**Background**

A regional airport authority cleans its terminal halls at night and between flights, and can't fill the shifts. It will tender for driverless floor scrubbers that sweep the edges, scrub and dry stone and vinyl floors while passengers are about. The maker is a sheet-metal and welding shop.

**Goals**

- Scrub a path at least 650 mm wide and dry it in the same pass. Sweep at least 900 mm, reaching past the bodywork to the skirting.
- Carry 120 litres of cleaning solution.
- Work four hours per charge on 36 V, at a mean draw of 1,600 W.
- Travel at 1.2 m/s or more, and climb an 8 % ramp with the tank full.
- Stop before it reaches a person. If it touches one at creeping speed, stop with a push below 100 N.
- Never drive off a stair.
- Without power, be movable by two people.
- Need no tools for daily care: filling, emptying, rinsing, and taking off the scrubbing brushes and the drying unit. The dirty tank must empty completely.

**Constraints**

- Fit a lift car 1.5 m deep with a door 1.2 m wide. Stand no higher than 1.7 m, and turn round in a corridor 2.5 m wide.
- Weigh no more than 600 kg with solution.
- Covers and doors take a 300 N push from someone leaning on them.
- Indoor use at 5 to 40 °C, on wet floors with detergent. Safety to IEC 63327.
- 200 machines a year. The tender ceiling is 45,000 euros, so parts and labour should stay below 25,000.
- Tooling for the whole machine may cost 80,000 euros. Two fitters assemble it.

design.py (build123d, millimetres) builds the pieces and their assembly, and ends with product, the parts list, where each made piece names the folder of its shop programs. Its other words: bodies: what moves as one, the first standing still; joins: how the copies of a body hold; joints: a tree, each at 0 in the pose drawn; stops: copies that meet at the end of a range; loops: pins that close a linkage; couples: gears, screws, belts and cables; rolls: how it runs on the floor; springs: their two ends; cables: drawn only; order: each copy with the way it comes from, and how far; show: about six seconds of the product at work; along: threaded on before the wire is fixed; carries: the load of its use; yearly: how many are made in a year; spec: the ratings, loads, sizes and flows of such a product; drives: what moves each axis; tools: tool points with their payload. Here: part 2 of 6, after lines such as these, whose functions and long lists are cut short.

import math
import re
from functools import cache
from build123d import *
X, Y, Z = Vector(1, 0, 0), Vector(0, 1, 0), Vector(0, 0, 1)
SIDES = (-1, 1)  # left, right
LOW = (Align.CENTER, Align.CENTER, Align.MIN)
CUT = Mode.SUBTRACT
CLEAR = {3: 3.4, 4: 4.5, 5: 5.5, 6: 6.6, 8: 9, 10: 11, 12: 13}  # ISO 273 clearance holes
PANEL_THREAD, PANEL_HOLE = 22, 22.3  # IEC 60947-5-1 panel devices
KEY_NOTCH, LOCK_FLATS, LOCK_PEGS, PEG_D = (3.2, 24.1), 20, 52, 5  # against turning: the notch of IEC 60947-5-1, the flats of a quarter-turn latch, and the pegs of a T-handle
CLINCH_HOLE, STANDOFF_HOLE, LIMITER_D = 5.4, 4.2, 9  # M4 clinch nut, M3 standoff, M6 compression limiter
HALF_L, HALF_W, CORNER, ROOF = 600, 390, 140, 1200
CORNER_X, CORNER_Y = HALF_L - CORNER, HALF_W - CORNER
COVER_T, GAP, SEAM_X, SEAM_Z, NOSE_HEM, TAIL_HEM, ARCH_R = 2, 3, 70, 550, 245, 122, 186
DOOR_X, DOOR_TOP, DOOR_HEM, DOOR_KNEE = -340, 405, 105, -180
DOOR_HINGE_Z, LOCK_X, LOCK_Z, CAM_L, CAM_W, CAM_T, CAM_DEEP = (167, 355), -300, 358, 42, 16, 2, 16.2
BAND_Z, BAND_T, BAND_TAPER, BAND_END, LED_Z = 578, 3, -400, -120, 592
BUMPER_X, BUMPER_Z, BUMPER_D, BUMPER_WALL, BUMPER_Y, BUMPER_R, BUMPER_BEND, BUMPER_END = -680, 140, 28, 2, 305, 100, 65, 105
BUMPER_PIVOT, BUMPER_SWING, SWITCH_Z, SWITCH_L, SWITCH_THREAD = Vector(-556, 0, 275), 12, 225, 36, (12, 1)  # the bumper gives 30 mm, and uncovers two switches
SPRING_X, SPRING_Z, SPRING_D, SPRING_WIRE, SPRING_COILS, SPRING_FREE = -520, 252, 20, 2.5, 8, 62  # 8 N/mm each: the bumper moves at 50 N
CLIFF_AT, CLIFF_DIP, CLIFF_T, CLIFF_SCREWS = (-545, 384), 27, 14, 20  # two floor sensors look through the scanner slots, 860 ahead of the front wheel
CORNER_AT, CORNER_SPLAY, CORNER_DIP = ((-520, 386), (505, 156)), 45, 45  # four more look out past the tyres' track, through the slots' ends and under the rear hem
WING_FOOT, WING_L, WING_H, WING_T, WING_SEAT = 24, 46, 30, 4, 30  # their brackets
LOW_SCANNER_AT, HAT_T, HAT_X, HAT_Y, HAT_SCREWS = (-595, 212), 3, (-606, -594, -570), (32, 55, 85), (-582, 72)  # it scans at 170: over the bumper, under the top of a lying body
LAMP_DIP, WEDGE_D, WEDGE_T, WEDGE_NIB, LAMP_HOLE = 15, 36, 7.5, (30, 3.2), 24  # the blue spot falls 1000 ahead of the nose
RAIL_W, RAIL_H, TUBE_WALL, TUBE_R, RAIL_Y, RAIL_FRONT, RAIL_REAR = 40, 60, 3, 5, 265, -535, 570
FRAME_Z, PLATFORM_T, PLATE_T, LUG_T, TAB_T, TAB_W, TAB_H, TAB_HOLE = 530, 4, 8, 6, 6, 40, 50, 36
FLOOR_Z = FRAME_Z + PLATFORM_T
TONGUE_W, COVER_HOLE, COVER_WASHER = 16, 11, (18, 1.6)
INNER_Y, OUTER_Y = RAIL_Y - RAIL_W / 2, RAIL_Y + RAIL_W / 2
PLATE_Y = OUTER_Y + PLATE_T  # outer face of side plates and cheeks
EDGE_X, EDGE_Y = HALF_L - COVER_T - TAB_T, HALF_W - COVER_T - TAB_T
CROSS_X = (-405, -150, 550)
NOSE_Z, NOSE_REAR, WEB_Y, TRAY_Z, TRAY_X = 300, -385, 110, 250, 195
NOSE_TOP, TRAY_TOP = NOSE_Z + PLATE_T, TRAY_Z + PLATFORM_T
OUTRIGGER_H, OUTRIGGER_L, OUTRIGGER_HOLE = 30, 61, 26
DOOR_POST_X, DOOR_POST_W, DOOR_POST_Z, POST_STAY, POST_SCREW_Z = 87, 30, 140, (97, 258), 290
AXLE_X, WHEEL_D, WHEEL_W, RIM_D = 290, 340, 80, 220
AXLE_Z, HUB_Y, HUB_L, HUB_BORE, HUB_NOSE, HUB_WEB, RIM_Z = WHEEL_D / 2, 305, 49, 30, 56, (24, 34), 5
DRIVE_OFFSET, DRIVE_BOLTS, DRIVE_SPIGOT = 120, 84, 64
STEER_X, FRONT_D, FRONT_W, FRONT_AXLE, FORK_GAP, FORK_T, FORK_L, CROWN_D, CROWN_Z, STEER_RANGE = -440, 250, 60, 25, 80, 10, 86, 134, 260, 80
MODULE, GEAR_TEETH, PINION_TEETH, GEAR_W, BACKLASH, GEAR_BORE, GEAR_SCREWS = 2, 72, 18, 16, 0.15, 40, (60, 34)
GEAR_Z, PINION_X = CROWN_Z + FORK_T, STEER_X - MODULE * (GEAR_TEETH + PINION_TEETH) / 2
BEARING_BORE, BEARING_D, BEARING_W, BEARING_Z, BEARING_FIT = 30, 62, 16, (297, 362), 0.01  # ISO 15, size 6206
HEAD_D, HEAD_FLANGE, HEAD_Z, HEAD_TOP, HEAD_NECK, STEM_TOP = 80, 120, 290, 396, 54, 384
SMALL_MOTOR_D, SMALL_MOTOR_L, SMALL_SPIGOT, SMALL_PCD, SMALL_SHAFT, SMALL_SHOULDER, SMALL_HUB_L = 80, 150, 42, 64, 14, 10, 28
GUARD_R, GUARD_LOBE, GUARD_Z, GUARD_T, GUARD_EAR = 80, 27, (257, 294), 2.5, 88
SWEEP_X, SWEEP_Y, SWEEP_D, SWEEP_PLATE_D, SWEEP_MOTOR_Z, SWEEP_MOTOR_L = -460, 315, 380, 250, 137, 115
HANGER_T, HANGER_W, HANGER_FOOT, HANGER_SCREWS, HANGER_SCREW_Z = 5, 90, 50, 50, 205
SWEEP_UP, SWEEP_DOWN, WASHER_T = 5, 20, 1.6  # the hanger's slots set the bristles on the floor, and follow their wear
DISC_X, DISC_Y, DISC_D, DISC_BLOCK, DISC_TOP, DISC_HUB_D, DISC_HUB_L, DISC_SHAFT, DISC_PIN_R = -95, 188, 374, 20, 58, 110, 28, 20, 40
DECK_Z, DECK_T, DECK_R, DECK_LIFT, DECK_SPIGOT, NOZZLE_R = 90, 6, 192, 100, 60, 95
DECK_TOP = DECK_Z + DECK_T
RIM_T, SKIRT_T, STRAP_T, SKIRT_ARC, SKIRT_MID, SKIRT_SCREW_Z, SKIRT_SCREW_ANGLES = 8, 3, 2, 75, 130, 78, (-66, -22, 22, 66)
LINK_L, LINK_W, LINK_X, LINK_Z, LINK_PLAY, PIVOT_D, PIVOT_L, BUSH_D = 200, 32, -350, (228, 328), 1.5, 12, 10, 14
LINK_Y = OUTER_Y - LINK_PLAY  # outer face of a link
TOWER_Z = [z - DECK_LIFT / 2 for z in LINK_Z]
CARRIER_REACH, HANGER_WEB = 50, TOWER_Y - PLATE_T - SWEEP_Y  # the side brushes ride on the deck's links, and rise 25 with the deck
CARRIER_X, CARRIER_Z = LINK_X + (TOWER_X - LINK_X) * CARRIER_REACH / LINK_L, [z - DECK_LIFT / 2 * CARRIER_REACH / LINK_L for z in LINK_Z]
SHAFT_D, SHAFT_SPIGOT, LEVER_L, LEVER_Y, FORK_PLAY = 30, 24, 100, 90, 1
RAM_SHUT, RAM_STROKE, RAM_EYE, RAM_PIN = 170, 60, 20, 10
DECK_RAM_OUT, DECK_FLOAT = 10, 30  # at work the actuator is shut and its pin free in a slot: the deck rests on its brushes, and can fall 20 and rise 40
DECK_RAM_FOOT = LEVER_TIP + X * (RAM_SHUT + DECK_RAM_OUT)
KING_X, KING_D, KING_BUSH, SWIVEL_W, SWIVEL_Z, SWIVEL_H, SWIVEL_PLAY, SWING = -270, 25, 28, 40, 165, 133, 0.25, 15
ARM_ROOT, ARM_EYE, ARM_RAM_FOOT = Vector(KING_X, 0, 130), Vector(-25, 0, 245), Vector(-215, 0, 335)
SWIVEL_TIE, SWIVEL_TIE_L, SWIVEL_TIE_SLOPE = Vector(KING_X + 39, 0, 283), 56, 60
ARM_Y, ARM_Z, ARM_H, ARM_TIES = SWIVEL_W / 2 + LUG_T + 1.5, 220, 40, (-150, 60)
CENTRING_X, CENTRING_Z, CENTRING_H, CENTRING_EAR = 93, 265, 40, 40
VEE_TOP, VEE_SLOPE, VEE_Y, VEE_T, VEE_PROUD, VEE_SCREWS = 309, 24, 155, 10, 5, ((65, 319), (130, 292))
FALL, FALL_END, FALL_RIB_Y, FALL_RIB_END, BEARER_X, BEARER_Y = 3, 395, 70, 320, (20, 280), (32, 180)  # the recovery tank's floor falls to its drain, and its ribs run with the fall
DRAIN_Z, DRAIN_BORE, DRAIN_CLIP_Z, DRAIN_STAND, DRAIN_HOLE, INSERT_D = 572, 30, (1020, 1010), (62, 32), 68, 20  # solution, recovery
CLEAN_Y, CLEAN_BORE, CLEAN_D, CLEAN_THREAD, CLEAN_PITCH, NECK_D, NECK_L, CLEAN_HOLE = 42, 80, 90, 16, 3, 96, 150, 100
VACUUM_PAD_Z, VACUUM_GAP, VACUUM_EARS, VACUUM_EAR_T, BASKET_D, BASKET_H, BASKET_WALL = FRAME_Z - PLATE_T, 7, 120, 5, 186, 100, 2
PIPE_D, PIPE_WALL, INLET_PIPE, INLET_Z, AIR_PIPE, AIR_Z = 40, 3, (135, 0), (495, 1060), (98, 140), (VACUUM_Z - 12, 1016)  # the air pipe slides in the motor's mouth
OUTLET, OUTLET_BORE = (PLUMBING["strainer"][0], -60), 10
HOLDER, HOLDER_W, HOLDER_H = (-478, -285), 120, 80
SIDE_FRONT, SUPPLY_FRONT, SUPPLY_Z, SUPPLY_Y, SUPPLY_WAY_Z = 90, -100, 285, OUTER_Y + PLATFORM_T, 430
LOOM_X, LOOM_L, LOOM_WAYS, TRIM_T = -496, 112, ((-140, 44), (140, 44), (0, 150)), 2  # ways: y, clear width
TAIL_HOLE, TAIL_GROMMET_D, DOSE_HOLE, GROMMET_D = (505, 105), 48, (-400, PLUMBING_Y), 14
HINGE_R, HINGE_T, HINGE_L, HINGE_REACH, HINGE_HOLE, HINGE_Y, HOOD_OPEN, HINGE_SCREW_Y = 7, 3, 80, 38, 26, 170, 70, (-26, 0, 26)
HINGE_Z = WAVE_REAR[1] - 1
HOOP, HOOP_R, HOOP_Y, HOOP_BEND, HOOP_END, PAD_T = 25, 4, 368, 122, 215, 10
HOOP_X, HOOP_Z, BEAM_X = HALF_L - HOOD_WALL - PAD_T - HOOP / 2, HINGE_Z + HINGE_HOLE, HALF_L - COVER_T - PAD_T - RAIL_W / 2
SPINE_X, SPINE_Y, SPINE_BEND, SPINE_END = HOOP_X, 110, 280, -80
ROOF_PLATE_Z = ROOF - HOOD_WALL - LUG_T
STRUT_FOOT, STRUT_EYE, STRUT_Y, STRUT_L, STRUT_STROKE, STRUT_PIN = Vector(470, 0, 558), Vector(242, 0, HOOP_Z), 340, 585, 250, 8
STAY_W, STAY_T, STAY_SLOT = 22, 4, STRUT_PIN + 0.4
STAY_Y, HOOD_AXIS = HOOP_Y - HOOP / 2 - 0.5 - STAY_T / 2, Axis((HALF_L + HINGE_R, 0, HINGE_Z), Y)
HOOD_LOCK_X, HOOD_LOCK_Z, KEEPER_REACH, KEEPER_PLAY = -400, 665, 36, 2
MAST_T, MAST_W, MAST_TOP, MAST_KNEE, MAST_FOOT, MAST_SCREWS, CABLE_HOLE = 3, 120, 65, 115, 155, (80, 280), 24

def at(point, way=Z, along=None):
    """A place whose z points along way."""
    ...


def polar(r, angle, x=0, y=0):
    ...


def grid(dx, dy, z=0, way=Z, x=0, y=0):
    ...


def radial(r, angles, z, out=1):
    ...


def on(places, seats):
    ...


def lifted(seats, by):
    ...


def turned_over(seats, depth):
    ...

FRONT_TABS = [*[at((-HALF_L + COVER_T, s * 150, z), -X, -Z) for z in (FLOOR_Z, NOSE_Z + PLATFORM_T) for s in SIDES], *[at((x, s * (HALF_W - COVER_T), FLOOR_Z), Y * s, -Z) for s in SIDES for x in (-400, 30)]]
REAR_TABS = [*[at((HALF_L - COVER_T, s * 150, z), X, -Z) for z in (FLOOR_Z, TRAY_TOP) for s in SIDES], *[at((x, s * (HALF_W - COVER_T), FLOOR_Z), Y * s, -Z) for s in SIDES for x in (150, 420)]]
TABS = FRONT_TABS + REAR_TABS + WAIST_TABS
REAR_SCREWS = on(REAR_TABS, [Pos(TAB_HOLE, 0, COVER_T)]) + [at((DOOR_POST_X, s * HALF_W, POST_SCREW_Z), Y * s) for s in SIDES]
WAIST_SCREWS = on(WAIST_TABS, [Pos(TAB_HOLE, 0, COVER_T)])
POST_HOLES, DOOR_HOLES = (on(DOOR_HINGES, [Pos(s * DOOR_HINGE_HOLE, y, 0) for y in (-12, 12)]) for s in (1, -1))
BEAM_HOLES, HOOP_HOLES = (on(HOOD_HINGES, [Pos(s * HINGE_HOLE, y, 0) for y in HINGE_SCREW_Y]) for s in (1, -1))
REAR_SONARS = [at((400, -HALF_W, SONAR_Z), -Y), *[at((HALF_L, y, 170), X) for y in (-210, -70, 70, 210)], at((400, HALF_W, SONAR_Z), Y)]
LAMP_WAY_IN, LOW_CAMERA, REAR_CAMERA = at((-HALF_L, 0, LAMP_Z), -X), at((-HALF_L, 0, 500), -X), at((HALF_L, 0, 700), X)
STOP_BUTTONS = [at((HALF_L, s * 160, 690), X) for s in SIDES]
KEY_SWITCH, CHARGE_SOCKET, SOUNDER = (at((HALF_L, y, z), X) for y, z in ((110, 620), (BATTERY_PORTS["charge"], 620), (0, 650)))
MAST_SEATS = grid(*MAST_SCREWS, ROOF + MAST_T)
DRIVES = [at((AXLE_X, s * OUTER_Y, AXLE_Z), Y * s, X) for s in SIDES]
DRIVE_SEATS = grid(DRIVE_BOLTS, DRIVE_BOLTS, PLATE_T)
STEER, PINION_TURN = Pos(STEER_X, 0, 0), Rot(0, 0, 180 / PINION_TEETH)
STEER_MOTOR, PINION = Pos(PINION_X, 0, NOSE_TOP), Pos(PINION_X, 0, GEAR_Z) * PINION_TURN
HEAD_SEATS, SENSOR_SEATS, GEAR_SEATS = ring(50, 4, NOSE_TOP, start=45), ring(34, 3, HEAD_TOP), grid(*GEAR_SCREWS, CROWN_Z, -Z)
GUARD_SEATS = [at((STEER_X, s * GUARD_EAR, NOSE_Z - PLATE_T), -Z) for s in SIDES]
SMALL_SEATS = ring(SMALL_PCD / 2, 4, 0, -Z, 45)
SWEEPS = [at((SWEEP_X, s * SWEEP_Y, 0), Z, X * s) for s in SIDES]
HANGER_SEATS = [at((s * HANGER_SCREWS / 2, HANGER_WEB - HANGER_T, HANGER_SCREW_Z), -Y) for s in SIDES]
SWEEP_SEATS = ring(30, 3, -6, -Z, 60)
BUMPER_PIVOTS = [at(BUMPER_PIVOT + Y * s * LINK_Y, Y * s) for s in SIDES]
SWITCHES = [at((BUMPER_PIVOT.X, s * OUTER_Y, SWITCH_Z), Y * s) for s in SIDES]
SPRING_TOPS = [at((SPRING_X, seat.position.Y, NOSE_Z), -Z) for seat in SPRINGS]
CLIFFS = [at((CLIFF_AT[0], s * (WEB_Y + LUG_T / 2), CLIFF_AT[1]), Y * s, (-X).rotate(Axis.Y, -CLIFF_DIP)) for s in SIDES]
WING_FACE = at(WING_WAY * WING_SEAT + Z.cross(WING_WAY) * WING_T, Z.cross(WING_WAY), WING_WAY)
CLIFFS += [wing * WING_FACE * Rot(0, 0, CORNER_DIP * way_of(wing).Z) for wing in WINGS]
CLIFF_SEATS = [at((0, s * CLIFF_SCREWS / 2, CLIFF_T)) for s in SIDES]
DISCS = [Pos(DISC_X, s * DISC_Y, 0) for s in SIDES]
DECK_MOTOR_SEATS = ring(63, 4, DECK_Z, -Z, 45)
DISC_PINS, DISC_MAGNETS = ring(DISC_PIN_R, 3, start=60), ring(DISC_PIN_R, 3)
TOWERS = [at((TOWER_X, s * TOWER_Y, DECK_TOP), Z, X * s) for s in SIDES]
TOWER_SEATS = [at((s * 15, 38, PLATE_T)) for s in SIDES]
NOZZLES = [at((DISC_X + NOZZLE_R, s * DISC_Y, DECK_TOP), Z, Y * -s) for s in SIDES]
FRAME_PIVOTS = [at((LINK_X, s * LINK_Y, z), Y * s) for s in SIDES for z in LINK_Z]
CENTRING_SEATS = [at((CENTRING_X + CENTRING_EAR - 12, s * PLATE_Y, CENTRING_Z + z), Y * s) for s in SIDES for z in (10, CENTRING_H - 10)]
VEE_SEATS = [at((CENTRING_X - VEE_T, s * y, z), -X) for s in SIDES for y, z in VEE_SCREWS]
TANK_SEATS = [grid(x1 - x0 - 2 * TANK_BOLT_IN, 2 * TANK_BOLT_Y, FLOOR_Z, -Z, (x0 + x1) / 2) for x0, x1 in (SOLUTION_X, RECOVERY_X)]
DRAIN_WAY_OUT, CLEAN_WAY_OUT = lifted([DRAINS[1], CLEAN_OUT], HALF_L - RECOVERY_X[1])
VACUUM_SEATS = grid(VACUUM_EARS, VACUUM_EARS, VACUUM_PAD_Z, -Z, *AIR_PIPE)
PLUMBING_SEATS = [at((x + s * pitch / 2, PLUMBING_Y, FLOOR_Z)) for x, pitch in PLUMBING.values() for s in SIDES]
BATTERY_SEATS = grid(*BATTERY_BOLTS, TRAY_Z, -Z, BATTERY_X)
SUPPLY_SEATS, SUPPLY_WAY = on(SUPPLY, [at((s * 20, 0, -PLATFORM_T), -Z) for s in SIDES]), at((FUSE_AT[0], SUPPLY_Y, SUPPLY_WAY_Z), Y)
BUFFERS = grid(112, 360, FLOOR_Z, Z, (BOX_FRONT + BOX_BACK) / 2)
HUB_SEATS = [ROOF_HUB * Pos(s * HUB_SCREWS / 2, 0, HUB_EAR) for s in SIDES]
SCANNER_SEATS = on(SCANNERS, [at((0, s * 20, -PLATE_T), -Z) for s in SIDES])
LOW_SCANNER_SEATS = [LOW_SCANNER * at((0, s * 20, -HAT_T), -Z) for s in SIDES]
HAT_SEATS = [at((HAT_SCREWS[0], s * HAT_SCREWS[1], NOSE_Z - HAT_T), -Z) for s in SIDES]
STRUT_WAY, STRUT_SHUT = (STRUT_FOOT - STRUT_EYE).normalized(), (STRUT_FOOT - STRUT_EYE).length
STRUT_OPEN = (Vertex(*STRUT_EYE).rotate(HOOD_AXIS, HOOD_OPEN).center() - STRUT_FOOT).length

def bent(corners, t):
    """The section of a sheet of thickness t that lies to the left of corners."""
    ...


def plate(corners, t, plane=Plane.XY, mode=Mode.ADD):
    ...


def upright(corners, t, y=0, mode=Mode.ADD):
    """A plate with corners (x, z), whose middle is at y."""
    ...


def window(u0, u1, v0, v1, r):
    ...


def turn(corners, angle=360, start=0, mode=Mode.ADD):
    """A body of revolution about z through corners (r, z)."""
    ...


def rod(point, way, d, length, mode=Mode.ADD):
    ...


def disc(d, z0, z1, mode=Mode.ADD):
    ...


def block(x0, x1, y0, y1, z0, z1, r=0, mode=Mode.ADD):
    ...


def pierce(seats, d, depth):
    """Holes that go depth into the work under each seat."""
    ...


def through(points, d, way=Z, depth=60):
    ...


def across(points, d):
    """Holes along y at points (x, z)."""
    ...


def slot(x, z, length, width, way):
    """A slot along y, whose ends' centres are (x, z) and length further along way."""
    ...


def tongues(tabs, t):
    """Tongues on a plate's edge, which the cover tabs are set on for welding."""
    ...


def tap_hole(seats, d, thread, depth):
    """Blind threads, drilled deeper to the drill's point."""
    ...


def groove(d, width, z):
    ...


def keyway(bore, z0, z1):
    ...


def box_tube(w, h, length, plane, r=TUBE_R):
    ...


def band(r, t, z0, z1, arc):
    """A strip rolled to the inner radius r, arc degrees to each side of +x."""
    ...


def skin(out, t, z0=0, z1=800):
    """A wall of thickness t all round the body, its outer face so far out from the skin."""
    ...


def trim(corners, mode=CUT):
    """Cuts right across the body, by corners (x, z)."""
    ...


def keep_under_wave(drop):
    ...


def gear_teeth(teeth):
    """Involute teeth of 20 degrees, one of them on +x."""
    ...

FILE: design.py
def make_lamp_wedge():  # one on each side of the cover aims the lamp at the floor
    way = Z.rotate(Axis.Y, LAMP_DIP)
    with BuildPart() as wedge:
        rod(way * -WEDGE_T, way, WEDGE_D, 2 * WEDGE_T)
        split(bisect_by=Plane.XY)
        block(-WEDGE_NIB[1] / 2, WEDGE_NIB[1] / 2, -WEDGE_NIB[0] / 2, WEDGE_NIB[0] / 2, 0.1 - COVER_T / 2, 0)
        through([(0, 0, 0)], PANEL_THREAD + 0.6, way)
    return wedge.part


def make_rear_cover():
    with BuildPart() as cover:
        skin(0, COVER_T, TAIL_HEM, SEAM_Z - GAP / 2)
        block(-HALF_L - 50, SEAM_X + 2, -HALF_W - 50, HALF_W + 50, 0, 900, mode=CUT)
        trim([(AXLE_X - ARCH_R, 0), (AXLE_X + ARCH_R, 0), (AXLE_X + ARCH_R, AXLE_Z + ARCH_R, ARCH_R), (AXLE_X - ARCH_R, AXLE_Z + ARCH_R, ARCH_R)])
        for z in range(330, 431, 25):  # battery vents
            for s in SIDES:
                plate(window(s * 100 - 80, s * 100 + 80, z - 4, z + 4, 4), 10, Plane.YZ.offset(HALF_L - 5), CUT)
        pierce(REAR_SCREWS, COVER_HOLE, 5)
        pierce(POST_HOLES, CLEAR[4], 5)
        pierce(REAR_SONARS, PANEL_HOLE, 5)
        pierce([DRAIN_WAY_OUT], DRAIN_HOLE, 5)
        pierce([CLEAN_WAY_OUT], CLEAN_HOLE, 5)
    return cover.part


WAIST_DEVICES = [*STOP_BUTTONS, KEY_SWITCH, CHARGE_SOCKET, SOUNDER, REAR_CAMERA]


def make_waist_cover():
    with BuildPart() as cover:
        skin(0, COVER_T, SEAM_Z + GAP / 2)
        keep_under_wave(GAP)
        block(-HALF_L - 50, SEAM_X + 2, -HALF_W - 50, HALF_W + 50, 0, 900, mode=CUT)
        pierce(WAIST_SCREWS, COVER_HOLE, 5)
        pierce(BEAM_HOLES, CLEAR[6], 5)
        pierce(WAIST_DEVICES, PANEL_HOLE, 5)
        with Locations(*on([*STOP_BUTTONS, KEY_SWITCH], [Pos(0, (KEY_NOTCH[1] - PANEL_HOLE / 2) / 2, 0)])):
            Box(KEY_NOTCH[0], KEY_NOTCH[1] - PANEL_HOLE / 2, 10, mode=CUT)
        pierce([DRAIN_WAY_OUT], DRAIN_HOLE, 5)
        pierce([CLEAN_WAY_OUT], CLEAN_HOLE, 5)
    return cover.part


def make_door():
    with BuildPart() as door:
        upright([(DOOR_X, DOOR_TOP, 10), (DOOR_X, NOSE_HEM + 2, 10), (DOOR_KNEE, DOOR_HEM, 10), (SEAM_X - 2, DOOR_HEM, 4), (SEAM_X - 2, DOOR_TOP, 2)], COVER_T)
        across([(seat.position.X, seat.position.Z) for seat in DOOR_HOLES[:4]], CLINCH_HOLE)
        with BuildSketch(Plane.XZ):
            with Locations((LOCK_X, LOCK_Z)):
                Circle(PANEL_HOLE / 2)
                Rectangle(PANEL_HOLE, LOCK_FLATS + 0.2, mode=Mode.INTERSECT)
        extrude(amount=COVER_T, both=True, mode=CUT)
    return door.part


def make_light_band():  # the diffuser of the status light
    with BuildPart() as diffuser:
        skin(BAND_T, BAND_T)
        keep_under_wave(GAP)
        trim([(-HALF_L - 50, BAND_Z), (BAND_TAPER, BAND_Z, 300), (-260, BAND_Z + 16, 600), (BAND_END, BAND_Z + 50), (BAND_END, 900), (-HALF_L - 50, 900)], Mode.INTERSECT)
    return diffuser.part


def make_bumper():
    corner = BUMPER_Y + BUMPER_R * math.tan(math.radians(BUMPER_BEND / 2))
    tip = polar(BUMPER_END + corner - BUMPER_Y, 90 - BUMPER_BEND, 0, corner)
    with BuildPart() as bumper:
        with BuildLine() as path:
            FilletPolyline((tip[0], -tip[1]), (0, -corner), (0, corner), tip, radius=BUMPER_R)
        with BuildSketch(Plane((tip[0], -tip[1]), z_dir=(-tip[0], tip[1] - corner))):
            Circle(BUMPER_D / 2)
            Circle(BUMPER_D / 2 - BUMPER_WALL, mode=CUT)
        sweep(path=path.wire())
    return bumper.part


BUMPER_TIPS = [at((*polar(BUMPER_END, s * (90 - BUMPER_BEND), *polar(BUMPER_R, s * (180 - BUMPER_BEND), BUMPER_X + BUMPER_R, s * BUMPER_Y)), BUMPER_Z), Vector(*polar(1, s * (90 - BUMPER_BEND))), Z) for s in SIDES]


def make_bumper_bracket():  # its nose rests against the nose plate, and its horn ends the swing there
    (x, _, z), swing, horn, pilot = BUMPER_PIVOT, math.radians(BUMPER_SWING), SPRING_X + 22, (SPRING_D - 2 * SPRING_WIRE) / 2 - 2
    horn_z = z + (NOSE_Z - z - (horn - x) * math.sin(swing)) / math.cos(swing)
    with BuildPart() as bracket:
        upright([(x - 21, NOSE_Z, 2), (x - 21, 250, 10), (x - 34, 238, 10), (x - 34, 205, 20), (BUMPER_X + 2, BUMPER_Z + 22), (BUMPER_X + 2, BUMPER_Z - 18), (-655, BUMPER_Z - 18, 20),
                 (horn + 4, 238, 8), (horn, horn_z), (horn - 7, horn_z), (horn - 7, SPRING_Z),
                 (SPRING_X + pilot, SPRING_Z), (SPRING_X + pilot - 2, SPRING_Z + 14), (SPRING_X - pilot + 2, SPRING_Z + 14), (SPRING_X - pilot, SPRING_Z),
                 (SPRING_X - 13, SPRING_Z), (x + 16, z + 16, 12), (x - 13, NOSE_Z)], PLATE_T)
        upright(window(x - 22, x - 1, SWITCH_Z - 10, SWITCH_Z + 10, 3), PLATE_T, mode=CUT)  # it uncovers the switch, which lets go after 8 of the bumper's travel
        across([(BUMPER_X, BUMPER_Z)], BUMPER_D + 0.2)
        across([(x, z)], 10)
    return bracket.part


def make_bumper_spring():
    return tube(SPRING_D, SPRING_WIRE, NOSE_Z - SPRING_Z)


# Frame

def make_rail():
    with BuildPart() as rail:
        box_tube(RAIL_W, RAIL_H, RAIL_REAR - RAIL_FRONT, Plane.YZ)
    return rail.part


def make_cross_member():
    with BuildPart() as member:
        box_tube(RAIL_W, RAIL_W, 2 * INNER_Y, Plane.XZ.offset(-INNER_Y))
    return member.part


def make_hinge_pad():  # gives the hinge's screws their thread
    with BuildPart() as pad:
        block(-HOOP / 2, HOOP / 2, -HINGE_L / 2, HINGE_L / 2, -PAD_T, 0, 2)
        through([(0, y) for y in HINGE_SCREW_Y], 6)
    return pad.part


HINGE_POST_L = HINGE_Z - HINGE_HOLE - RAIL_W / 2 - FLOOR_Z


def make_hinge_post():
    with BuildPart() as post:
        box_tube(RAIL_W, RAIL_W, HINGE_POST_L, Plane.XY)
    return post.part


STRUT_POST_L = 46


def make_strut_post():
    with BuildPart() as post:
        box_tube(HOOP, HOOP, STRUT_POST_L, Plane.XY, HOOP_R)
        across([(0, STRUT_FOOT.Z - FLOOR_Z)], STRUT_PIN)
    return post.part


def make_canister_holder():
    with BuildPart() as holder:
        box_tube(HOLDER_W, HOLDER_W, HOLDER_H, Plane.XY)
    return holder.part


TAIL_HOLES = [Pos(TAIL_HOLE[0], s * TAIL_HOLE[1], FLOOR_Z) for s in SIDES]


def loom_way(width, more, z0, z1, mode, x=0, y=0):
    """The outline of a way for cables, so much more all round."""
    l, w = LOOM_L / 2 + more, width / 2 + more
    block(x - l, x + l, y - w, y + w, z0, z1, 12 + more, mode)


def make_platform():
    with BuildPart() as platform:
        block(-EDGE_X, EDGE_X, -EDGE_Y, EDGE_Y, 0, PLATFORM_T, CORNER - COVER_T - TAB_T)
        tongues([tab for tab in TABS if tab.position.Z >= FRAME_Z], PLATFORM_T)
        for y, width in LOOM_WAYS:
            loom_way(width, TRIM_T, 0, PLATFORM_T, CUT, LOOM_X, y)
        for points, d in (
                (plan(TAIL_HOLES), TAIL_GROMMET_D), ([DOSE_HOLE], GROMMET_D), ([OUTLET], 32), ([INLET_PIPE, AIR_PIPE], PIPE_D + 4),
                (plan(TANK_SEATS[0] + TANK_SEATS[1]), CLEAR[8]), (plan(BUFFERS + VACUUM_SEATS), CLEAR[6]), (plan(PLUMBING_SEATS), CLEAR[5])):
            through(points, d)
    return platform.part


def make_vacuum_pad():
    half = VACUUM_EARS / 2 + 10
    with BuildPart() as pad:
        block(-half, half, -half, half, 0, PLATE_T, 8)
        through([(0, 0)], PIPE_D + 4)
        through(plan(grid(VACUUM_EARS, VACUUM_EARS)), 6)
    return pad.part


def plan(seats):
    return [(seat.position.X, seat.position.Y) for seat in seats]


def elevation(seats):
    return [(seat.position.X, seat.position.Z) for seat in seats]


def make_side_plate():
    with BuildPart() as side:
        upright([(SIDE_FRONT, FRAME_Z), (SIDE_FRONT, 225, 30), (225, 92, 50), (470, 92, 60), (RAIL_REAR, 225, 30), (RAIL_REAR, FRAME_Z)], PLATE_T)
        upright(window(230, 510, 300, 430, 40), PLATE_T, mode=CUT)
        across([(AXLE_X, AXLE_Z)], DRIVE_SPIGOT + 0.4)
        upright(window(AXLE_X - 20, AXLE_X + 20, 0, AXLE_Z, 2), PLATE_T, mode=CUT)  # the shaft's way in
        across(elevation(on(DRIVES[:1], DRIVE_SEATS)), CLEAR[10])
        across(elevation(CENTRING_SEATS[:2]), CLEAR[6])
    return side.part


def make_supply_plate():
    with BuildPart() as supply:
        upright([(SUPPLY_FRONT, FRAME_Z), (SUPPLY_FRONT, SUPPLY_Z, 15), (SIDE_FRONT, SUPPLY_Z), (SIDE_FRONT, FRAME_Z)], PLATFORM_T)
        across(elevation(SUPPLY_SEATS), CLEAR[6])
        across(elevation([SUPPLY_WAY]), TAIL_GROMMET_D)
    return supply.part


def mirrored(half):
    return [*half, *[(-y, z, *r) for y, z, *r in half[::-1]]]


def make_centring_plate():
    ear, apex, top = CENTRING_X + CENTRING_EAR, ARM_Y + LUG_T, VEE_TOP + VEE_PROUD
    under = [(apex, top, 3), (apex + (top - CENTRING_Z) / math.tan(math.radians(VEE_SLOPE)), CENTRING_Z, 20), (OUTER_Y + 5, CENTRING_Z)]
    over = [(OUTER_Y + 5, CENTRING_Z + CENTRING_H), (VEE_Y + 10, CENTRING_Z + CENTRING_H, 30), (60, top + 27, 30)]
    with BuildPart() as centring:
        plate(bent([(ear, OUTER_Y), (CENTRING_X, OUTER_Y, 2 * LUG_T), (CENTRING_X, -OUTER_Y, 2 * LUG_T), (ear, -OUTER_Y)], LUG_T), FRAME_Z)
        plate(mirrored([*under, *over]), ear + 5, Plane.YZ, Mode.INTERSECT)
        across(elevation(CENTRING_SEATS[:2]), 6)
        pierce(VEE_SEATS, 5, VEE_T + LUG_T)
    return centring.part


def make_centring_vee():
    apex = ARM_Y + LUG_T
    tip = VEE_TOP - (VEE_Y - apex) * math.tan(math.radians(VEE_SLOPE))
    with BuildPart() as vee:
        plate(mirrored([(apex, VEE_TOP, 3), (VEE_Y, tip, 3), (VEE_Y, CENTRING_Z + CENTRING_H, 8), (60, VEE_TOP + 30, 30)]), VEE_T, Plane.YZ.offset(CENTRING_X - VEE_T))
        pierce(VEE_SEATS, CLEAR[5], VEE_T)
    return vee.part


def make_sensor_wing():  # it has holes for its sensor either way up
    with BuildPart() as wing:
        plate(bent([(-WING_FOOT, 0), (0, 0, 2 * WING_T + 1), polar(WING_L, CORNER_SPLAY)], WING_T), WING_H, Plane.XY.offset(-WING_H / 2))
        pierce(on([WING_FACE * Rot(0, 0, s * CORNER_DIP) for s in SIDES], lifted(CLIFF_SEATS, -CLIFF_T)), 4, WING_T + 1)
    return wing.part


def make_scanner_hanger():  # a hat section under the nose plate, astride the lamp; its floor reaches out under the hem
    (toe, front, rear), (floor, knee, ear), low, high, r = HAT_X, HAT_Y, LOW_SCANNER_AT[1], NOSE_Z - HAT_T, HAT_T + 1
    with BuildPart() as hanger:
        section = [(-ear, high), (-knee, high, r), (-floor, low, r + HAT_T), (floor, low, r + HAT_T), (knee, high, r), (ear, high)]
        plate(bent(section, HAT_T), rear - toe, Plane.YZ.offset(toe))
        for s in SIDES:  # set back behind the cover
            wall = Plane((0, s * floor, low), x_dir=X, z_dir=X.cross(Vector(0, s * (knee - floor), high - low)))
            plate([(toe - 1, 14), (front, 28), (front, 100), (toe - 1, 100)], 4 * HAT_T, wall.offset(-2 * HAT_T), CUT)
        block(toe - 1, front, -ear - 1, ear + 1, high - 20, NOSE_TOP, mode=CUT)
        pierce(LOW_SCANNER_SEATS, CLEAR[4], HAT_T)
        pierce(HAT_SEATS, CLEAR[5], HAT_T)
    return hanger.part


def make_tank_bearer():  # carries the recovery tank's falling floor
    with BuildPart() as bearer:
        upright([*[(x, FLOOR_Z) for x in BEARER_X], *[(x, floor_height(x), 1.5) for x in BEARER_X[::-1]]], LUG_T)
    return bearer.part


def make_cheek():
    with BuildPart() as cheek:
        upright([(-528, FRAME_Z), (-528, NOSE_TOP + 4, 4), (-580, NOSE_TOP + 4, 4), (-580, SWITCH_Z - 15, 12), (-538, SWITCH_Z - 15, 12), (-538, NOSE_Z, 4), (-400, NOSE_Z, 10),
                 (-378, LINK_Z[0] - 24, 22), (-326, LINK_Z[0] - 24, 22), (-318, 370, 60), (-300, 440, 60), (-300, FRAME_Z)], PLATE_T)
        upright(window(-495, -410, 350, 440, 25), PLATE_T, mode=CUT)
        across(elevation([*FRAME_PIVOTS[:2], BUMPER_PIVOTS[0]]), BUSH_D)
        across(elevation(SWITCHES[:1]), SWITCH_THREAD[0])
    return cheek.part


def make_nose_plate():
    swing = math.radians(SWING)
    stop = [(KING_X + x, (SWIVEL_W / 2 + LUG_T + x * math.sin(swing)) / math.cos(swing), 2) for x in (44, 22)]  # ends the squeegee's swing
    half = [(-EDGE_X, CORNER_Y + 15), (-578, OUTER_Y), (NOSE_REAR, OUTER_Y), (NOSE_REAR, 64, 20), (stop[0][0], 58, 4), *stop]
    with BuildPart() as nose:
        plate([*half, *[(x, -y, *r) for x, y, *r in half[::-1]]], PLATE_T)
        tongues(FRONT_TABS[2:4], PLATE_T)
        for points, d in (
                ([(STEER_X, 0)], HEAD_D + 0.4), ([(PINION_X, 0)], SMALL_SPIGOT + 0.3), ([(KING_X, 0)], KING_D + 0.2), (plan(on([STEER], HEAD_SEATS)), CLEAR[8]),
                (plan(on([STEER_MOTOR], SMALL_SEATS)), CLEAR[5]), (plan(SCANNER_SEATS), CLEAR[4]), (plan(GUARD_SEATS + SPRING_TOPS + HAT_SEATS), 5)):
            through(points, d)
    return nose.part


def make_web():
    rear, notch = CROSS_X[0] + RAIL_W / 2, CROSS_X[0] - RAIL_W / 2
    with BuildPart() as web:
        upright([(-560, NOSE_TOP), (rear, NOSE_TOP), (rear, FRAME_Z - RAIL_W), (notch, FRAME_Z - RAIL_W), (notch, FRAME_Z), (-560, FRAME_Z)], LUG_T)
        upright(window(-530, -430, 345, 470, 30), LUG_T, mode=CUT)
        across(elevation(on(CLIFFS[:1], CLIFF_SEATS)), 4)
    return web.part


def make_battery_tray():
    with BuildPart() as tray:
        plate([(TRAY_X, -OUTER_Y), (RAIL_REAR, -OUTER_Y), (EDGE_X, -CORNER_Y), (EDGE_X, CORNER_Y), (RAIL_REAR, OUTER_Y), (TRAY_X, OUTER_Y)], PLATFORM_T)
        tongues(REAR_TABS[2:4], PLATFORM_T)
        through(plan(BATTERY_SEATS), CLEAR[8])
    return tray.part


def make_cover_tab():
    with BuildPart() as tab:
        plate([(0, -TAB_W / 2), (TAB_H, -TAB_W / 2, 8), (TAB_H, TAB_W / 2, 8), (0, TAB_W / 2)], TAB_T, Plane.XY.offset(-TAB_T))
        block(0, PLATFORM_T, -TONGUE_W / 2 - 0.1, TONGUE_W / 2 + 0.1, -TAB_T, 0, mode=CUT)
        through([(TAB_HOLE, 0)], 6)
    return tab.part


def make_outrigger():  # carries a cover, and stops the door
    with BuildPart() as rigger:
        upright(bent([(OUTRIGGER_L, 0), (0, 0, 2 * TAB_T), (0, PLATE_Y - HALF_W + COVER_T)], TAB_T), OUTRIGGER_H)
        through([(OUTRIGGER_HOLE, 0)], 6)
    return rigger.part


def make_door_post():  # takes the door's hinges, behind the rear cover
    with BuildPart() as post:
        upright([c[:2] for c in window(DOOR_POST_X - DOOR_POST_W / 2, DOOR_POST_X + DOOR_POST_W / 2, DOOR_POST_Z, FLOOR_Z, 0)], TAB_T)
        across(elevation(POST_HOLES[:4]), 4)
        across([(DOOR_POST_X, POST_SCREW_Z)], 6)
    return post.part


def make_post_stay():
    with BuildPart() as stay:
        block(-LUG_T / 2, LUG_T / 2, (PLATE_Y - EDGE_Y) / 2, (EDGE_Y - PLATE_Y) / 2, -OUTRIGGER_H / 2, OUTRIGGER_H / 2)
    return stay.part


def make_hood_keeper():  # the lock's cam turns in under its finger; the slope leads the hood's edge past it
    finger, throat = HOOD_LOCK_Z + CAM_W / 2 + KEEPER_PLAY, EDGE_Y - 18
    with BuildPart() as keeper:
        plate([(throat - 34, FLOOR_Z), (throat + 8, FLOOR_Z), (throat, finger - 60, 20), (throat, finger, 2), (EDGE_Y, finger, 1), (EDGE_Y, finger + 10, 3),
               (throat + 4, finger + 26, 4), (throat - 20, finger + 26, 8)], LUG_T, Plane.YZ.offset(-LUG_T / 2))
    return keeper.part


def make_actuator_lug():
    top = FRAME_Z - RAIL_W - DECK_RAM_FOOT.Z
    x = CROSS_X[1] - DECK_RAM_FOOT.X
    with BuildPart() as lug:
        upright([(-DECK_FLOAT - 15, -15, 12), (17, -15, 12), (x + 15, top), (x - 15, top), (-DECK_FLOAT - 15, 14, 20)], LUG_T)
        slot(0, 0, DECK_FLOAT, RAM_PIN + 0.2, -X)
    return lug.part


def square_sweep(points, radius):
    start, way = Vector(points[0]), (Vector(points[1]) - Vector(points[0])).normalized()
    with BuildPart() as tube:
        with BuildLine() as path:
            FilletPolyline(*points, radius=radius)
        with BuildSketch(Plane(start, x_dir=Y, z_dir=way)):
            RectangleRounded(HOOP, HOOP, HOOP_R)
            RectangleRounded(HOOP - 2 * TUBE_WALL, HOOP - 2 * TUBE_WALL, HOOP_R - TUBE_WALL, mode=CUT)
        sweep(path=path.wire())
    return tube.part


def make_hood_hoop():
    with BuildPart() as hoop:
        add(square_sweep([(HOOP_END, -HOOP_Y, 0), (HOOP_X, -HOOP_Y, 0), (HOOP_X, HOOP_Y, 0), (HOOP_END, HOOP_Y, 0)], HOOP_BEND))
        across([(STRUT_EYE.X, 0)], STRUT_PIN)
    return hoop.part


SPINE_FOOT, SPINE_Z = HOOP_Z + HOOP / 2, ROOF_PLATE_Z - HOOP / 2


def make_hood_spine():
    with BuildPart() as spine:
        add(square_sweep([(SPINE_X, 0, SPINE_FOOT), (SPINE_X, 0, SPINE_Z), (SPINE_END, 0, SPINE_Z)], SPINE_BEND))
    return spine.part


def make_roof_plate():
    with BuildPart() as roof:
        block(-MAST_W / 2, MAST_W / 2, -MAST_FOOT, MAST_FOOT, 0, LUG_T, 8)
        through(plan(MAST_SEATS), 6)
        through(plan(HUB_SEATS), 4)
        through([(0, 0)], CABLE_HOLE + 12)
    return roof.part


def make_hood_stay():  # the end of its slot stops the hood, before the gas spring is fully out
    near, far = STRUT_SHUT - 6, STRUT_OPEN - (STAY_SLOT - STRUT_PIN) / 2
    with BuildPart() as stay:
        with BuildSketch(Plane.XY.offset(-STAY_T / 2)):
            with Locations((far / 2, 0)):
                SlotCenterToCenter(far, STAY_W)
            with Locations(((near + far) / 2, 0)):
                SlotCenterToCenter(far - near, STAY_SLOT, mode=CUT)
            Circle(STRUT_PIN / 2 + 0.1, mode=CUT)
        extrude(amount=STAY_T)
    return stay.part


# Wheels and steering

HUB_INNER = [(30, 0), (31.3, HUB_WEB[0], 5), (99, HUB_WEB[0], 5), (100, RIM_Z)]  # as cast, with draft
HUB_OUTER = [(101, RIM_Z + WHEEL_W), (98.3, HUB_WEB[1], 5), (31.3, HUB_WEB[1], 4), (31, HUB_L - 9)]


def chamfered(d, z0, z1, c=1):
    return [(d / 2 - c, z0), (d / 2, z0 + c), (d / 2, z1 - c), (d / 2 - c, z1)]


HUB_RIM, HUB_SPIGOT = chamfered(RIM_D, RIM_Z, RIM_Z + WHEEL_W), [(HUB_NOSE / 2, HUB_L - 9), *chamfered(HUB_NOSE, 0, HUB_L)[2:]]
HUB_INSIDE = [(HUB_BORE / 2 + 1, 0), (HUB_BORE / 2, 1), (HUB_BORE / 2, HUB_L)]


def make_wheel_hub():
    with BuildPart() as hub:
        turn([*HUB_INNER, *HUB_RIM, *HUB_OUTER, *HUB_SPIGOT, *HUB_INSIDE[::-1]])
        keyway(HUB_BORE, 0, HUB_L)
    return hub.part


def make_fork_crown():
    with BuildPart() as crown:
        disc(CROWN_D, 0, FORK_T)  # round, so that it shuts the gear guard
        through([(0, 0)], BEARING_BORE + 0.2)
        through(plan(GEAR_SEATS), CLEAR[8])
    return crown.part


def make_fork_leg():
    top = CROWN_Z - FRONT_D / 2
    with BuildPart() as leg:
        upright([(-FORK_L / 2, top), (-24, -26, 22), (24, -26, 22), (FORK_L / 2, top)], FORK_T)
        across([(0, 0)], CLEAR[10])
    return leg.part


STEM_GROOVE, STEM_SHOULDER = (28.6, 1.6), 36  # DIN 471
STEM_COLLAR, COLLAR_D = GEAR_Z + GEAR_W + 2, GEAR_BORE - 0.16
STEM_SEAT, HEAD_SEAT = (BEARING_BORE + BEARING_FIT) / 2, (BEARING_D - BEARING_FIT) / 2
STEM_SLIP, SEAT_TOP = BEARING_BORE / 2 - 0.015, BEARING_Z[0] + BEARING_W  # the lower ring, which carries the nose, is pressed on; the upper one slides

STEM_UPPER = [(COLLAR_D / 2, STEM_COLLAR - 1), (GEAR_BORE / 2 - 1, STEM_COLLAR), (STEM_SHOULDER / 2, STEM_COLLAR), (STEM_SHOULDER / 2, BEARING_Z[0]), (STEM_SEAT, BEARING_Z[0]),
              (STEM_SEAT, SEAT_TOP), (STEM_SLIP, SEAT_TOP + 1), (STEM_SLIP, STEM_TOP - 1), (STEM_SLIP - 1, STEM_TOP)]
STEM_LOWER = [(BEARING_BORE / 2 - 4, CROWN_Z), (BEARING_BORE / 2, CROWN_Z + 4), (BEARING_BORE / 2, GEAR_Z), (COLLAR_D / 2, GEAR_Z)]  # welded from below, in the chamfer
STEM_MAGNET, MAGNET_POCKET, STEM_POCKET, MAGNET_GAP = (6, 3), 6.1, (10, 8), 1
HOLDER_TOP = HEAD_TOP - MAGNET_GAP - STEM_TOP
MAGNET_HOLDER = [*chamfered(STEM_POCKET[0] - 0.1, 1 - STEM_POCKET[1], 0, 0.5)[:2], (STEM_POCKET[0] / 2 - 0.05, 0), (7, 0), *chamfered(14, 0, HOLDER_TOP, 0.5)[2:]]


def make_magnet_holder():  # of aluminium: it keeps the magnet 8 from the stem's steel
    with BuildPart() as holder:
        turn([(0, MAGNET_HOLDER[0][1]), *MAGNET_HOLDER, (0, HOLDER_TOP)])
        disc(MAGNET_POCKET, HOLDER_TOP - STEM_MAGNET[1], HOLDER_TOP, CUT)
    return holder.part


def make_fork_stem():
    with BuildPart() as stem:
        turn([(0, CROWN_Z), *STEM_LOWER, *STEM_UPPER, (0, STEM_TOP)])
        groove(*STEM_GROOVE, BEARING_Z[1] + BEARING_W)
        disc(STEM_POCKET[0], STEM_TOP - STEM_POCKET[1], STEM_TOP, CUT)
    return stem.part


AXLE_D, AXLE_THREAD = FRONT_AXLE - 0.06, (10, 20, 25)  # thread, its depth, the drill's depth


def make_front_axle():
    with BuildPart() as axle:
        turn([(0, 0), *chamfered(AXLE_D, 0, FORK_GAP), (0, FORK_GAP)])
        tap_hole([at((0, 0, 0), -Z), at((0, 0, FORK_GAP))], *AXLE_THREAD)
    return axle.part


HEAD_GROOVE = (65, 2.15)  # DIN 472
HEAD_OUTSIDE = [(HEAD_FLANGE / 2, HEAD_Z), (HEAD_FLANGE / 2, NOSE_Z), (HEAD_D / 2, NOSE_Z), (HEAD_D / 2, HEAD_TOP - 1), (HEAD_D / 2 - 1, HEAD_TOP)]
HEAD_INSIDE = [(HEAD_SEAT + 0.5, HEAD_Z), (HEAD_SEAT, HEAD_Z + 0.5), (HEAD_SEAT, BEARING_Z[1] + BEARING_W), (HEAD_NECK / 2, BEARING_Z[1] + BEARING_W), (HEAD_NECK / 2, HEAD_TOP)]
SENSOR_THREAD = (4, 7, 9)


def make_steering_head():
    with BuildPart() as head:
        turn([*HEAD_OUTSIDE, *HEAD_INSIDE[::-1]])
        disc(HEAD_GROOVE[0], BEARING_Z[0] - HEAD_GROOVE[1], BEARING_Z[0], CUT)
        pierce(lifted(HEAD_SEATS, -PLATE_T), 8, NOSE_Z - HEAD_Z)
        tap_hole(SENSOR_SEATS, *SENSOR_THREAD)
    return head.part


SLEEVES = {  # bore, outside, length
    "bearing": (56, BEARING_D - 0.2, BEARING_Z[1] - SEAT_TOP), "inner": (BEARING_BORE + 0.2, STEM_SHOULDER + 1, BEARING_Z[1] - SEAT_TOP), "swivel": (RAM_PIN + 0.2, 18, (SWIVEL_W - RAM_EYE) / 2 - 0.3),
    "arm": (RAM_PIN + 0.2, 18, ARM_Y - RAM_EYE / 2 - 0.3), "strut": (STRUT_PIN + 0.2, 14, STAY_Y - STAY_T / 2 - STRUT_Y - 5.6)}


def sleeve(bore, d, length):
    with BuildPart() as part:
        turn([(bore / 2, 0), (d / 2, 0), *chamfered(d, 0, length, 0.5)[2:], (bore / 2, length)])
    return part.part


def make_bearing_spacer():
    return sleeve(*SLEEVES["bearing"])


def make_inner_spacer():  # backs the lower inner ring while the stem is pressed in
    return sleeve(*SLEEVES["inner"])


def make_swivel_spacer():
    return sleeve(*SLEEVES["swivel"])


def make_arm_spacer():
    return sleeve(*SLEEVES["arm"])


def make_strut_spacer():
    return sleeve(*SLEEVES["strut"])


GEAR_INSIDE = [(GEAR_BORE / 2 + 0.5, 0), (GEAR_BORE / 2, 0.5), (GEAR_BORE / 2, GEAR_W)]


def make_steering_gear():
    with BuildPart() as gear:
        extrude(gear_teeth(GEAR_TEETH), amount=GEAR_W, dir=Z)
        turn([(0, 0), *GEAR_INSIDE, (0, GEAR_W)], mode=CUT)
        through(plan(GEAR_SEATS), 8)
    return gear.part


PINION_HUB, PINION_W = 28, GEAR_W + 2


def bore_side(d, length):
    """A bore down to z = 0, with its lead-in at the top, where the shaft enters."""
    return [(d / 2 + 0.5, length), (d / 2, length - 0.5), (d / 2, 0)]


def lead_in_bore(d, length):
    turn([(0, length), *bore_side(d, length), (0, 0)], mode=CUT)


def make_steering_pinion():
    with BuildPart() as pinion:
        extrude(gear_teeth(PINION_TEETH), amount=PINION_W, dir=Z)
        disc(PINION_HUB, 0, SMALL_HUB_L)
        lead_in_bore(SMALL_SHAFT, SMALL_HUB_L)
        keyway(SMALL_SHAFT, 0, SMALL_HUB_L)
    return pinion.part


def make_gear_guard():
    with BuildPart() as guard:
        for wall, mode in ((0, Mode.ADD), (GUARD_T, CUT)):
            disc(2 * (GUARD_R - wall), GUARD_Z[0] + wall, GUARD_Z[1], mode)
            block(PINION_X - STEER_X - GUARD_LOBE + wall, 0, wall - GUARD_LOBE, GUARD_LOBE - wall, GUARD_Z[0] + wall, GUARD_Z[1], GUARD_LOBE - 3 - wall, mode)
        disc(2 * (GUARD_R - 10), 0, NOSE_Z, CUT)
        for s in SIDES:
            block(-12, 12, *sorted((s * (GUARD_R - 2), s * (GUARD_EAR + 8))), NOSE_Z - PLATE_T, NOSE_Z, 2)
        through([(0, s * GUARD_EAR, NOSE_Z) for s in SIDES], CLEAR[5], depth=PLATE_T)
    return guard.part


# Side brushes

def make_brush_hanger():
    foot, r = SWEEP_MOTOR_Z - HANGER_T, HANGER_T + 1
    with BuildPart() as hanger:
        section = [(HANGER_WEB - HANGER_T, HANGER_SCREW_Z + SWEEP_DOWN + 16), (HANGER_WEB - HANGER_T, foot, r + HANGER_T), (HANGER_FOOT, foot)]
        plate(bent(section, HANGER_T), HANGER_W, Plane.YZ.offset(-HANGER_W / 2))
        through([(0, 0, foot)], SMALL_SPIGOT + 0.3)
        through([(*p, foot) for p in plan(SMALL_SEATS)], CLEAR[5])
        with BuildSketch(Plane.XZ.offset(-HANGER_WEB)):
            with Locations(*[(x, z + (SWEEP_DOWN - SWEEP_UP) / 2) for x, z in elevation(HANGER_SEATS)]):
                SlotCenterToCenter(SWEEP_UP + SWEEP_DOWN, CLEAR[8], 90)
        extrude(amount=HANGER_T, mode=CUT)
    return hanger.part


def make_hanger_plate():  # the coupler of the deck's links; its arm passes under their lower pivot
    front, rear, (low, high), edge = SWEEP_X - HANGER_W / 2, SWEEP_X + HANGER_W / 2, CARRIER_Z, 16
    top, bevel = HANGER_SCREW_Z + edge, 22  # lifted, its front corner stays under the bumper bracket's heel
    with BuildPart() as part:
        upright([(front, 150, 8), (CARRIER_X - 20, 150, 20), (CARRIER_X + edge, low - 14, 20), (CARRIER_X + edge, high + edge, 15), (CARRIER_X - edge - 4, high + edge, 15), (CARRIER_X - edge - 12, 184, 14),
                 (rear + 10, 184, 15), (rear - 5, top, 8), (front + bevel, top, 8), (front, top - bevel, 8)], PLATE_T)
        across([(CARRIER_X, z) for z in CARRIER_Z], 10)
        across(elevation(on(SWEEPS[:1], HANGER_SEATS)), 8)
    return part.part


def flanged_hub(flange, thick, boss, length):
    return [(flange / 2, 0), (flange / 2, thick - 1), (flange / 2 - 1, thick), (boss / 2, thick), (boss / 2, length - 1), (boss / 2 - 1, length)]


SWEEP_HUB = flanged_hub(80, 10, 30, SMALL_HUB_L)


def make_side_brush_hub():
    with BuildPart() as hub:
        turn([(0, 0), *SWEEP_HUB, (0, SMALL_HUB_L)])
        lead_in_bore(SMALL_SHAFT, SMALL_HUB_L)
        keyway(SMALL_SHAFT, 0, SMALL_HUB_L)
        through(plan(SWEEP_SEATS), 6)
    return hub.part


# Brush deck

def make_deck():
    with BuildPart() as deck:
        with BuildSketch():
            with Locations(*DISCS):
                Circle(DECK_R)
            with Locations((DISC_X + 20, 0)):
                Rectangle(190, 2 * DISC_Y)
            with Locations((KING_X, 0)):
                RectangleRounded(200, 110, 20, mode=CUT)  # room for the squeegee's arm
        extrude(amount=DECK_T)
        for points, d in ((plan(DISCS), DECK_SPIGOT + 0.4), (plan(on(DISCS, DECK_MOTOR_SEATS) + on(TOWERS, TOWER_SEATS)), CLEAR[8]), (plan(NOZZLES), 12)):
            through(points, d)
    return deck.part


def holed_band(r, t, z0, z1, arc, angles=(), z=0, d=0):
    with BuildPart() as strip:
        band(r, t, z0, z1, arc)
        if angles:
            pierce(radial(r + t, angles, z), d, t + 1)
    return strip.part


def make_deck_rim():
    return holed_band(DECK_R - RIM_T, RIM_T, 2 * SKIRT_SCREW_Z - DECK_Z, DECK_Z, SKIRT_ARC, SKIRT_SCREW_ANGLES, SKIRT_SCREW_Z, 5)


def make_deck_skirt():
    return holed_band(DECK_R, SKIRT_T, 12, DECK_Z, SKIRT_ARC, SKIRT_SCREW_ANGLES, SKIRT_SCREW_Z, CLEAR[5])


def make_skirt_strap():
    return holed_band(DECK_R + SKIRT_T, STRAP_T, SKIRT_SCREW_Z - 10, SKIRT_SCREW_Z + 10, SKIRT_ARC, SKIRT_SCREW_ANGLES, SKIRT_SCREW_Z, CLEAR[5])


def make_deck_tower():
    with BuildPart() as tower:
        plate(bent([(-PLATE_T, TOWER_Z[1] - DECK_TOP + 20), (-PLATE_T, 0, 10 + PLATE_T), (52, 0)], PLATE_T), 56, Plane.YZ.offset(-28))
        across([(0, z - DECK_TOP) for z in TOWER_Z], 10)
        through(plan(TOWER_SEATS), CLEAR[8])
    return tower.part


def link(length, root, width, t, root_hole, hole, *more):
    with BuildPart() as part:
        with BuildSketch(Plane.XY.offset(-t / 2)):
            Circle(root / 2)
            with Locations((length / 2, 0)):
                SlotCenterToCenter(length, width)
            Circle(root_hole / 2, mode=CUT)
            with Locations(*[(x, 0) for x in (length, *more)]):
                Circle(hole / 2, mode=CUT)
        extrude(amount=t)
    return part.part


def make_lower_link():
    return link(LINK_L, LINK_W, LINK_W, PLATE_T, 10, BUSH_D, CARRIER_REACH)


def make_upper_link():
    return link(LINK_L, 42, LINK_W, PLATE_T, SHAFT_SPIGOT + 0.2, BUSH_D, CARRIER_REACH)


def make_lift_lever():
    return link(LEVER_L, 50, 28, LUG_T, SHAFT_D + 0.2, RAM_PIN)


SHAFT_END = [(SHAFT_SPIGOT / 2 - 1, LINK_Y), (SHAFT_SPIGOT / 2, LINK_Y - 1), (SHAFT_SPIGOT / 2, LINK_Y - PLATE_T), (SHAFT_D / 2, LINK_Y - PLATE_T)]


def make_cross_shaft():
    with BuildPart() as shaft:
        turn([(0, LINK_Y), *SHAFT_END, *[(r, -z) for r, z in SHAFT_END[::-1]], (0, -LINK_Y)])
        tap_hole([at((0, 0, s * LINK_Y), Z * s) for s in SIDES], *AXLE_THREAD)
    return shaft.part


DISC_HUB, DRIVE_PIN, DISC_MAGNET = flanged_hub(DISC_HUB_D, 14, 44, DISC_HUB_L), (10, 24), (20, 5)
DRIVE_PIN_HOLE, DISC_POCKET = DRIVE_PIN[0] - 0.03, DISC_MAGNET[0] + 0.1


def make_disc_hub():
    with BuildPart() as hub:
        turn([(0, 0), *DISC_HUB, (0, DISC_HUB_L)])
        lead_in_bore(DISC_SHAFT, DISC_HUB_L)
        keyway(DISC_SHAFT, 0, DISC_HUB_L)
        through(plan(DISC_PINS), DRIVE_PIN_HOLE)
        pierce(turned_over(DISC_MAGNETS, 0), DISC_POCKET, DISC_MAGNET[1])
    return hub.part


# Squeegee

KING_FOOT, KING_TOP, KING_THREAD = SWIVEL_Z - 1.5 - SWIVEL_PLAY, NOSE_TOP + 7, (8, 20, 25)
KINGPIN, KING_END = chamfered(KING_D - 0.05, KING_FOOT, KING_TOP), at((KING_X, 0, KING_FOOT), -Z)


def make_kingpin():  # welded into the nose plate, from above
    with BuildPart() as pin:
        turn([(0, KING_FOOT), *KINGPIN, (0, KING_TOP)])
        tap_hole([at((0, 0, KING_FOOT), -Z)], *KING_THREAD)
    return pin.part


def make_swivel_block():
    with BuildPart() as swivel:
        Box(SWIVEL_W, SWIVEL_W, SWIVEL_H, align=LOW)
        disc(KING_BUSH, 0, SWIVEL_H, CUT)
    return swivel.part


def make_swivel_plate():
    x, z, top = ARM_RAM_FOOT.X - KING_X, ARM_RAM_FOOT.Z, SWIVEL_Z + SWIVEL_H - 8
    with BuildPart() as side:
        upright([(-16, ARM_ROOT.Z - 18, 15), (16, ARM_ROOT.Z - 18, 15), (16, 225, 30), (x + 16, z - 14, 20), (x + 16, z + 14, 13), (x - 14, z + 14, 13), (x - 20, top, 6), (-16, top, 4)], LUG_T)
        across([(0, ARM_ROOT.Z)], BUSH_D)
        across([(x, z)], RAM_PIN)
    return side.part


def make_swivel_tie():  # it runs up between the swivel plates' ears, and backs them where they meet the swing's stops
    with BuildPart() as tie:
        Box(SWIVEL_TIE_L, SWIVEL_W, LUG_T)
    return tie.part
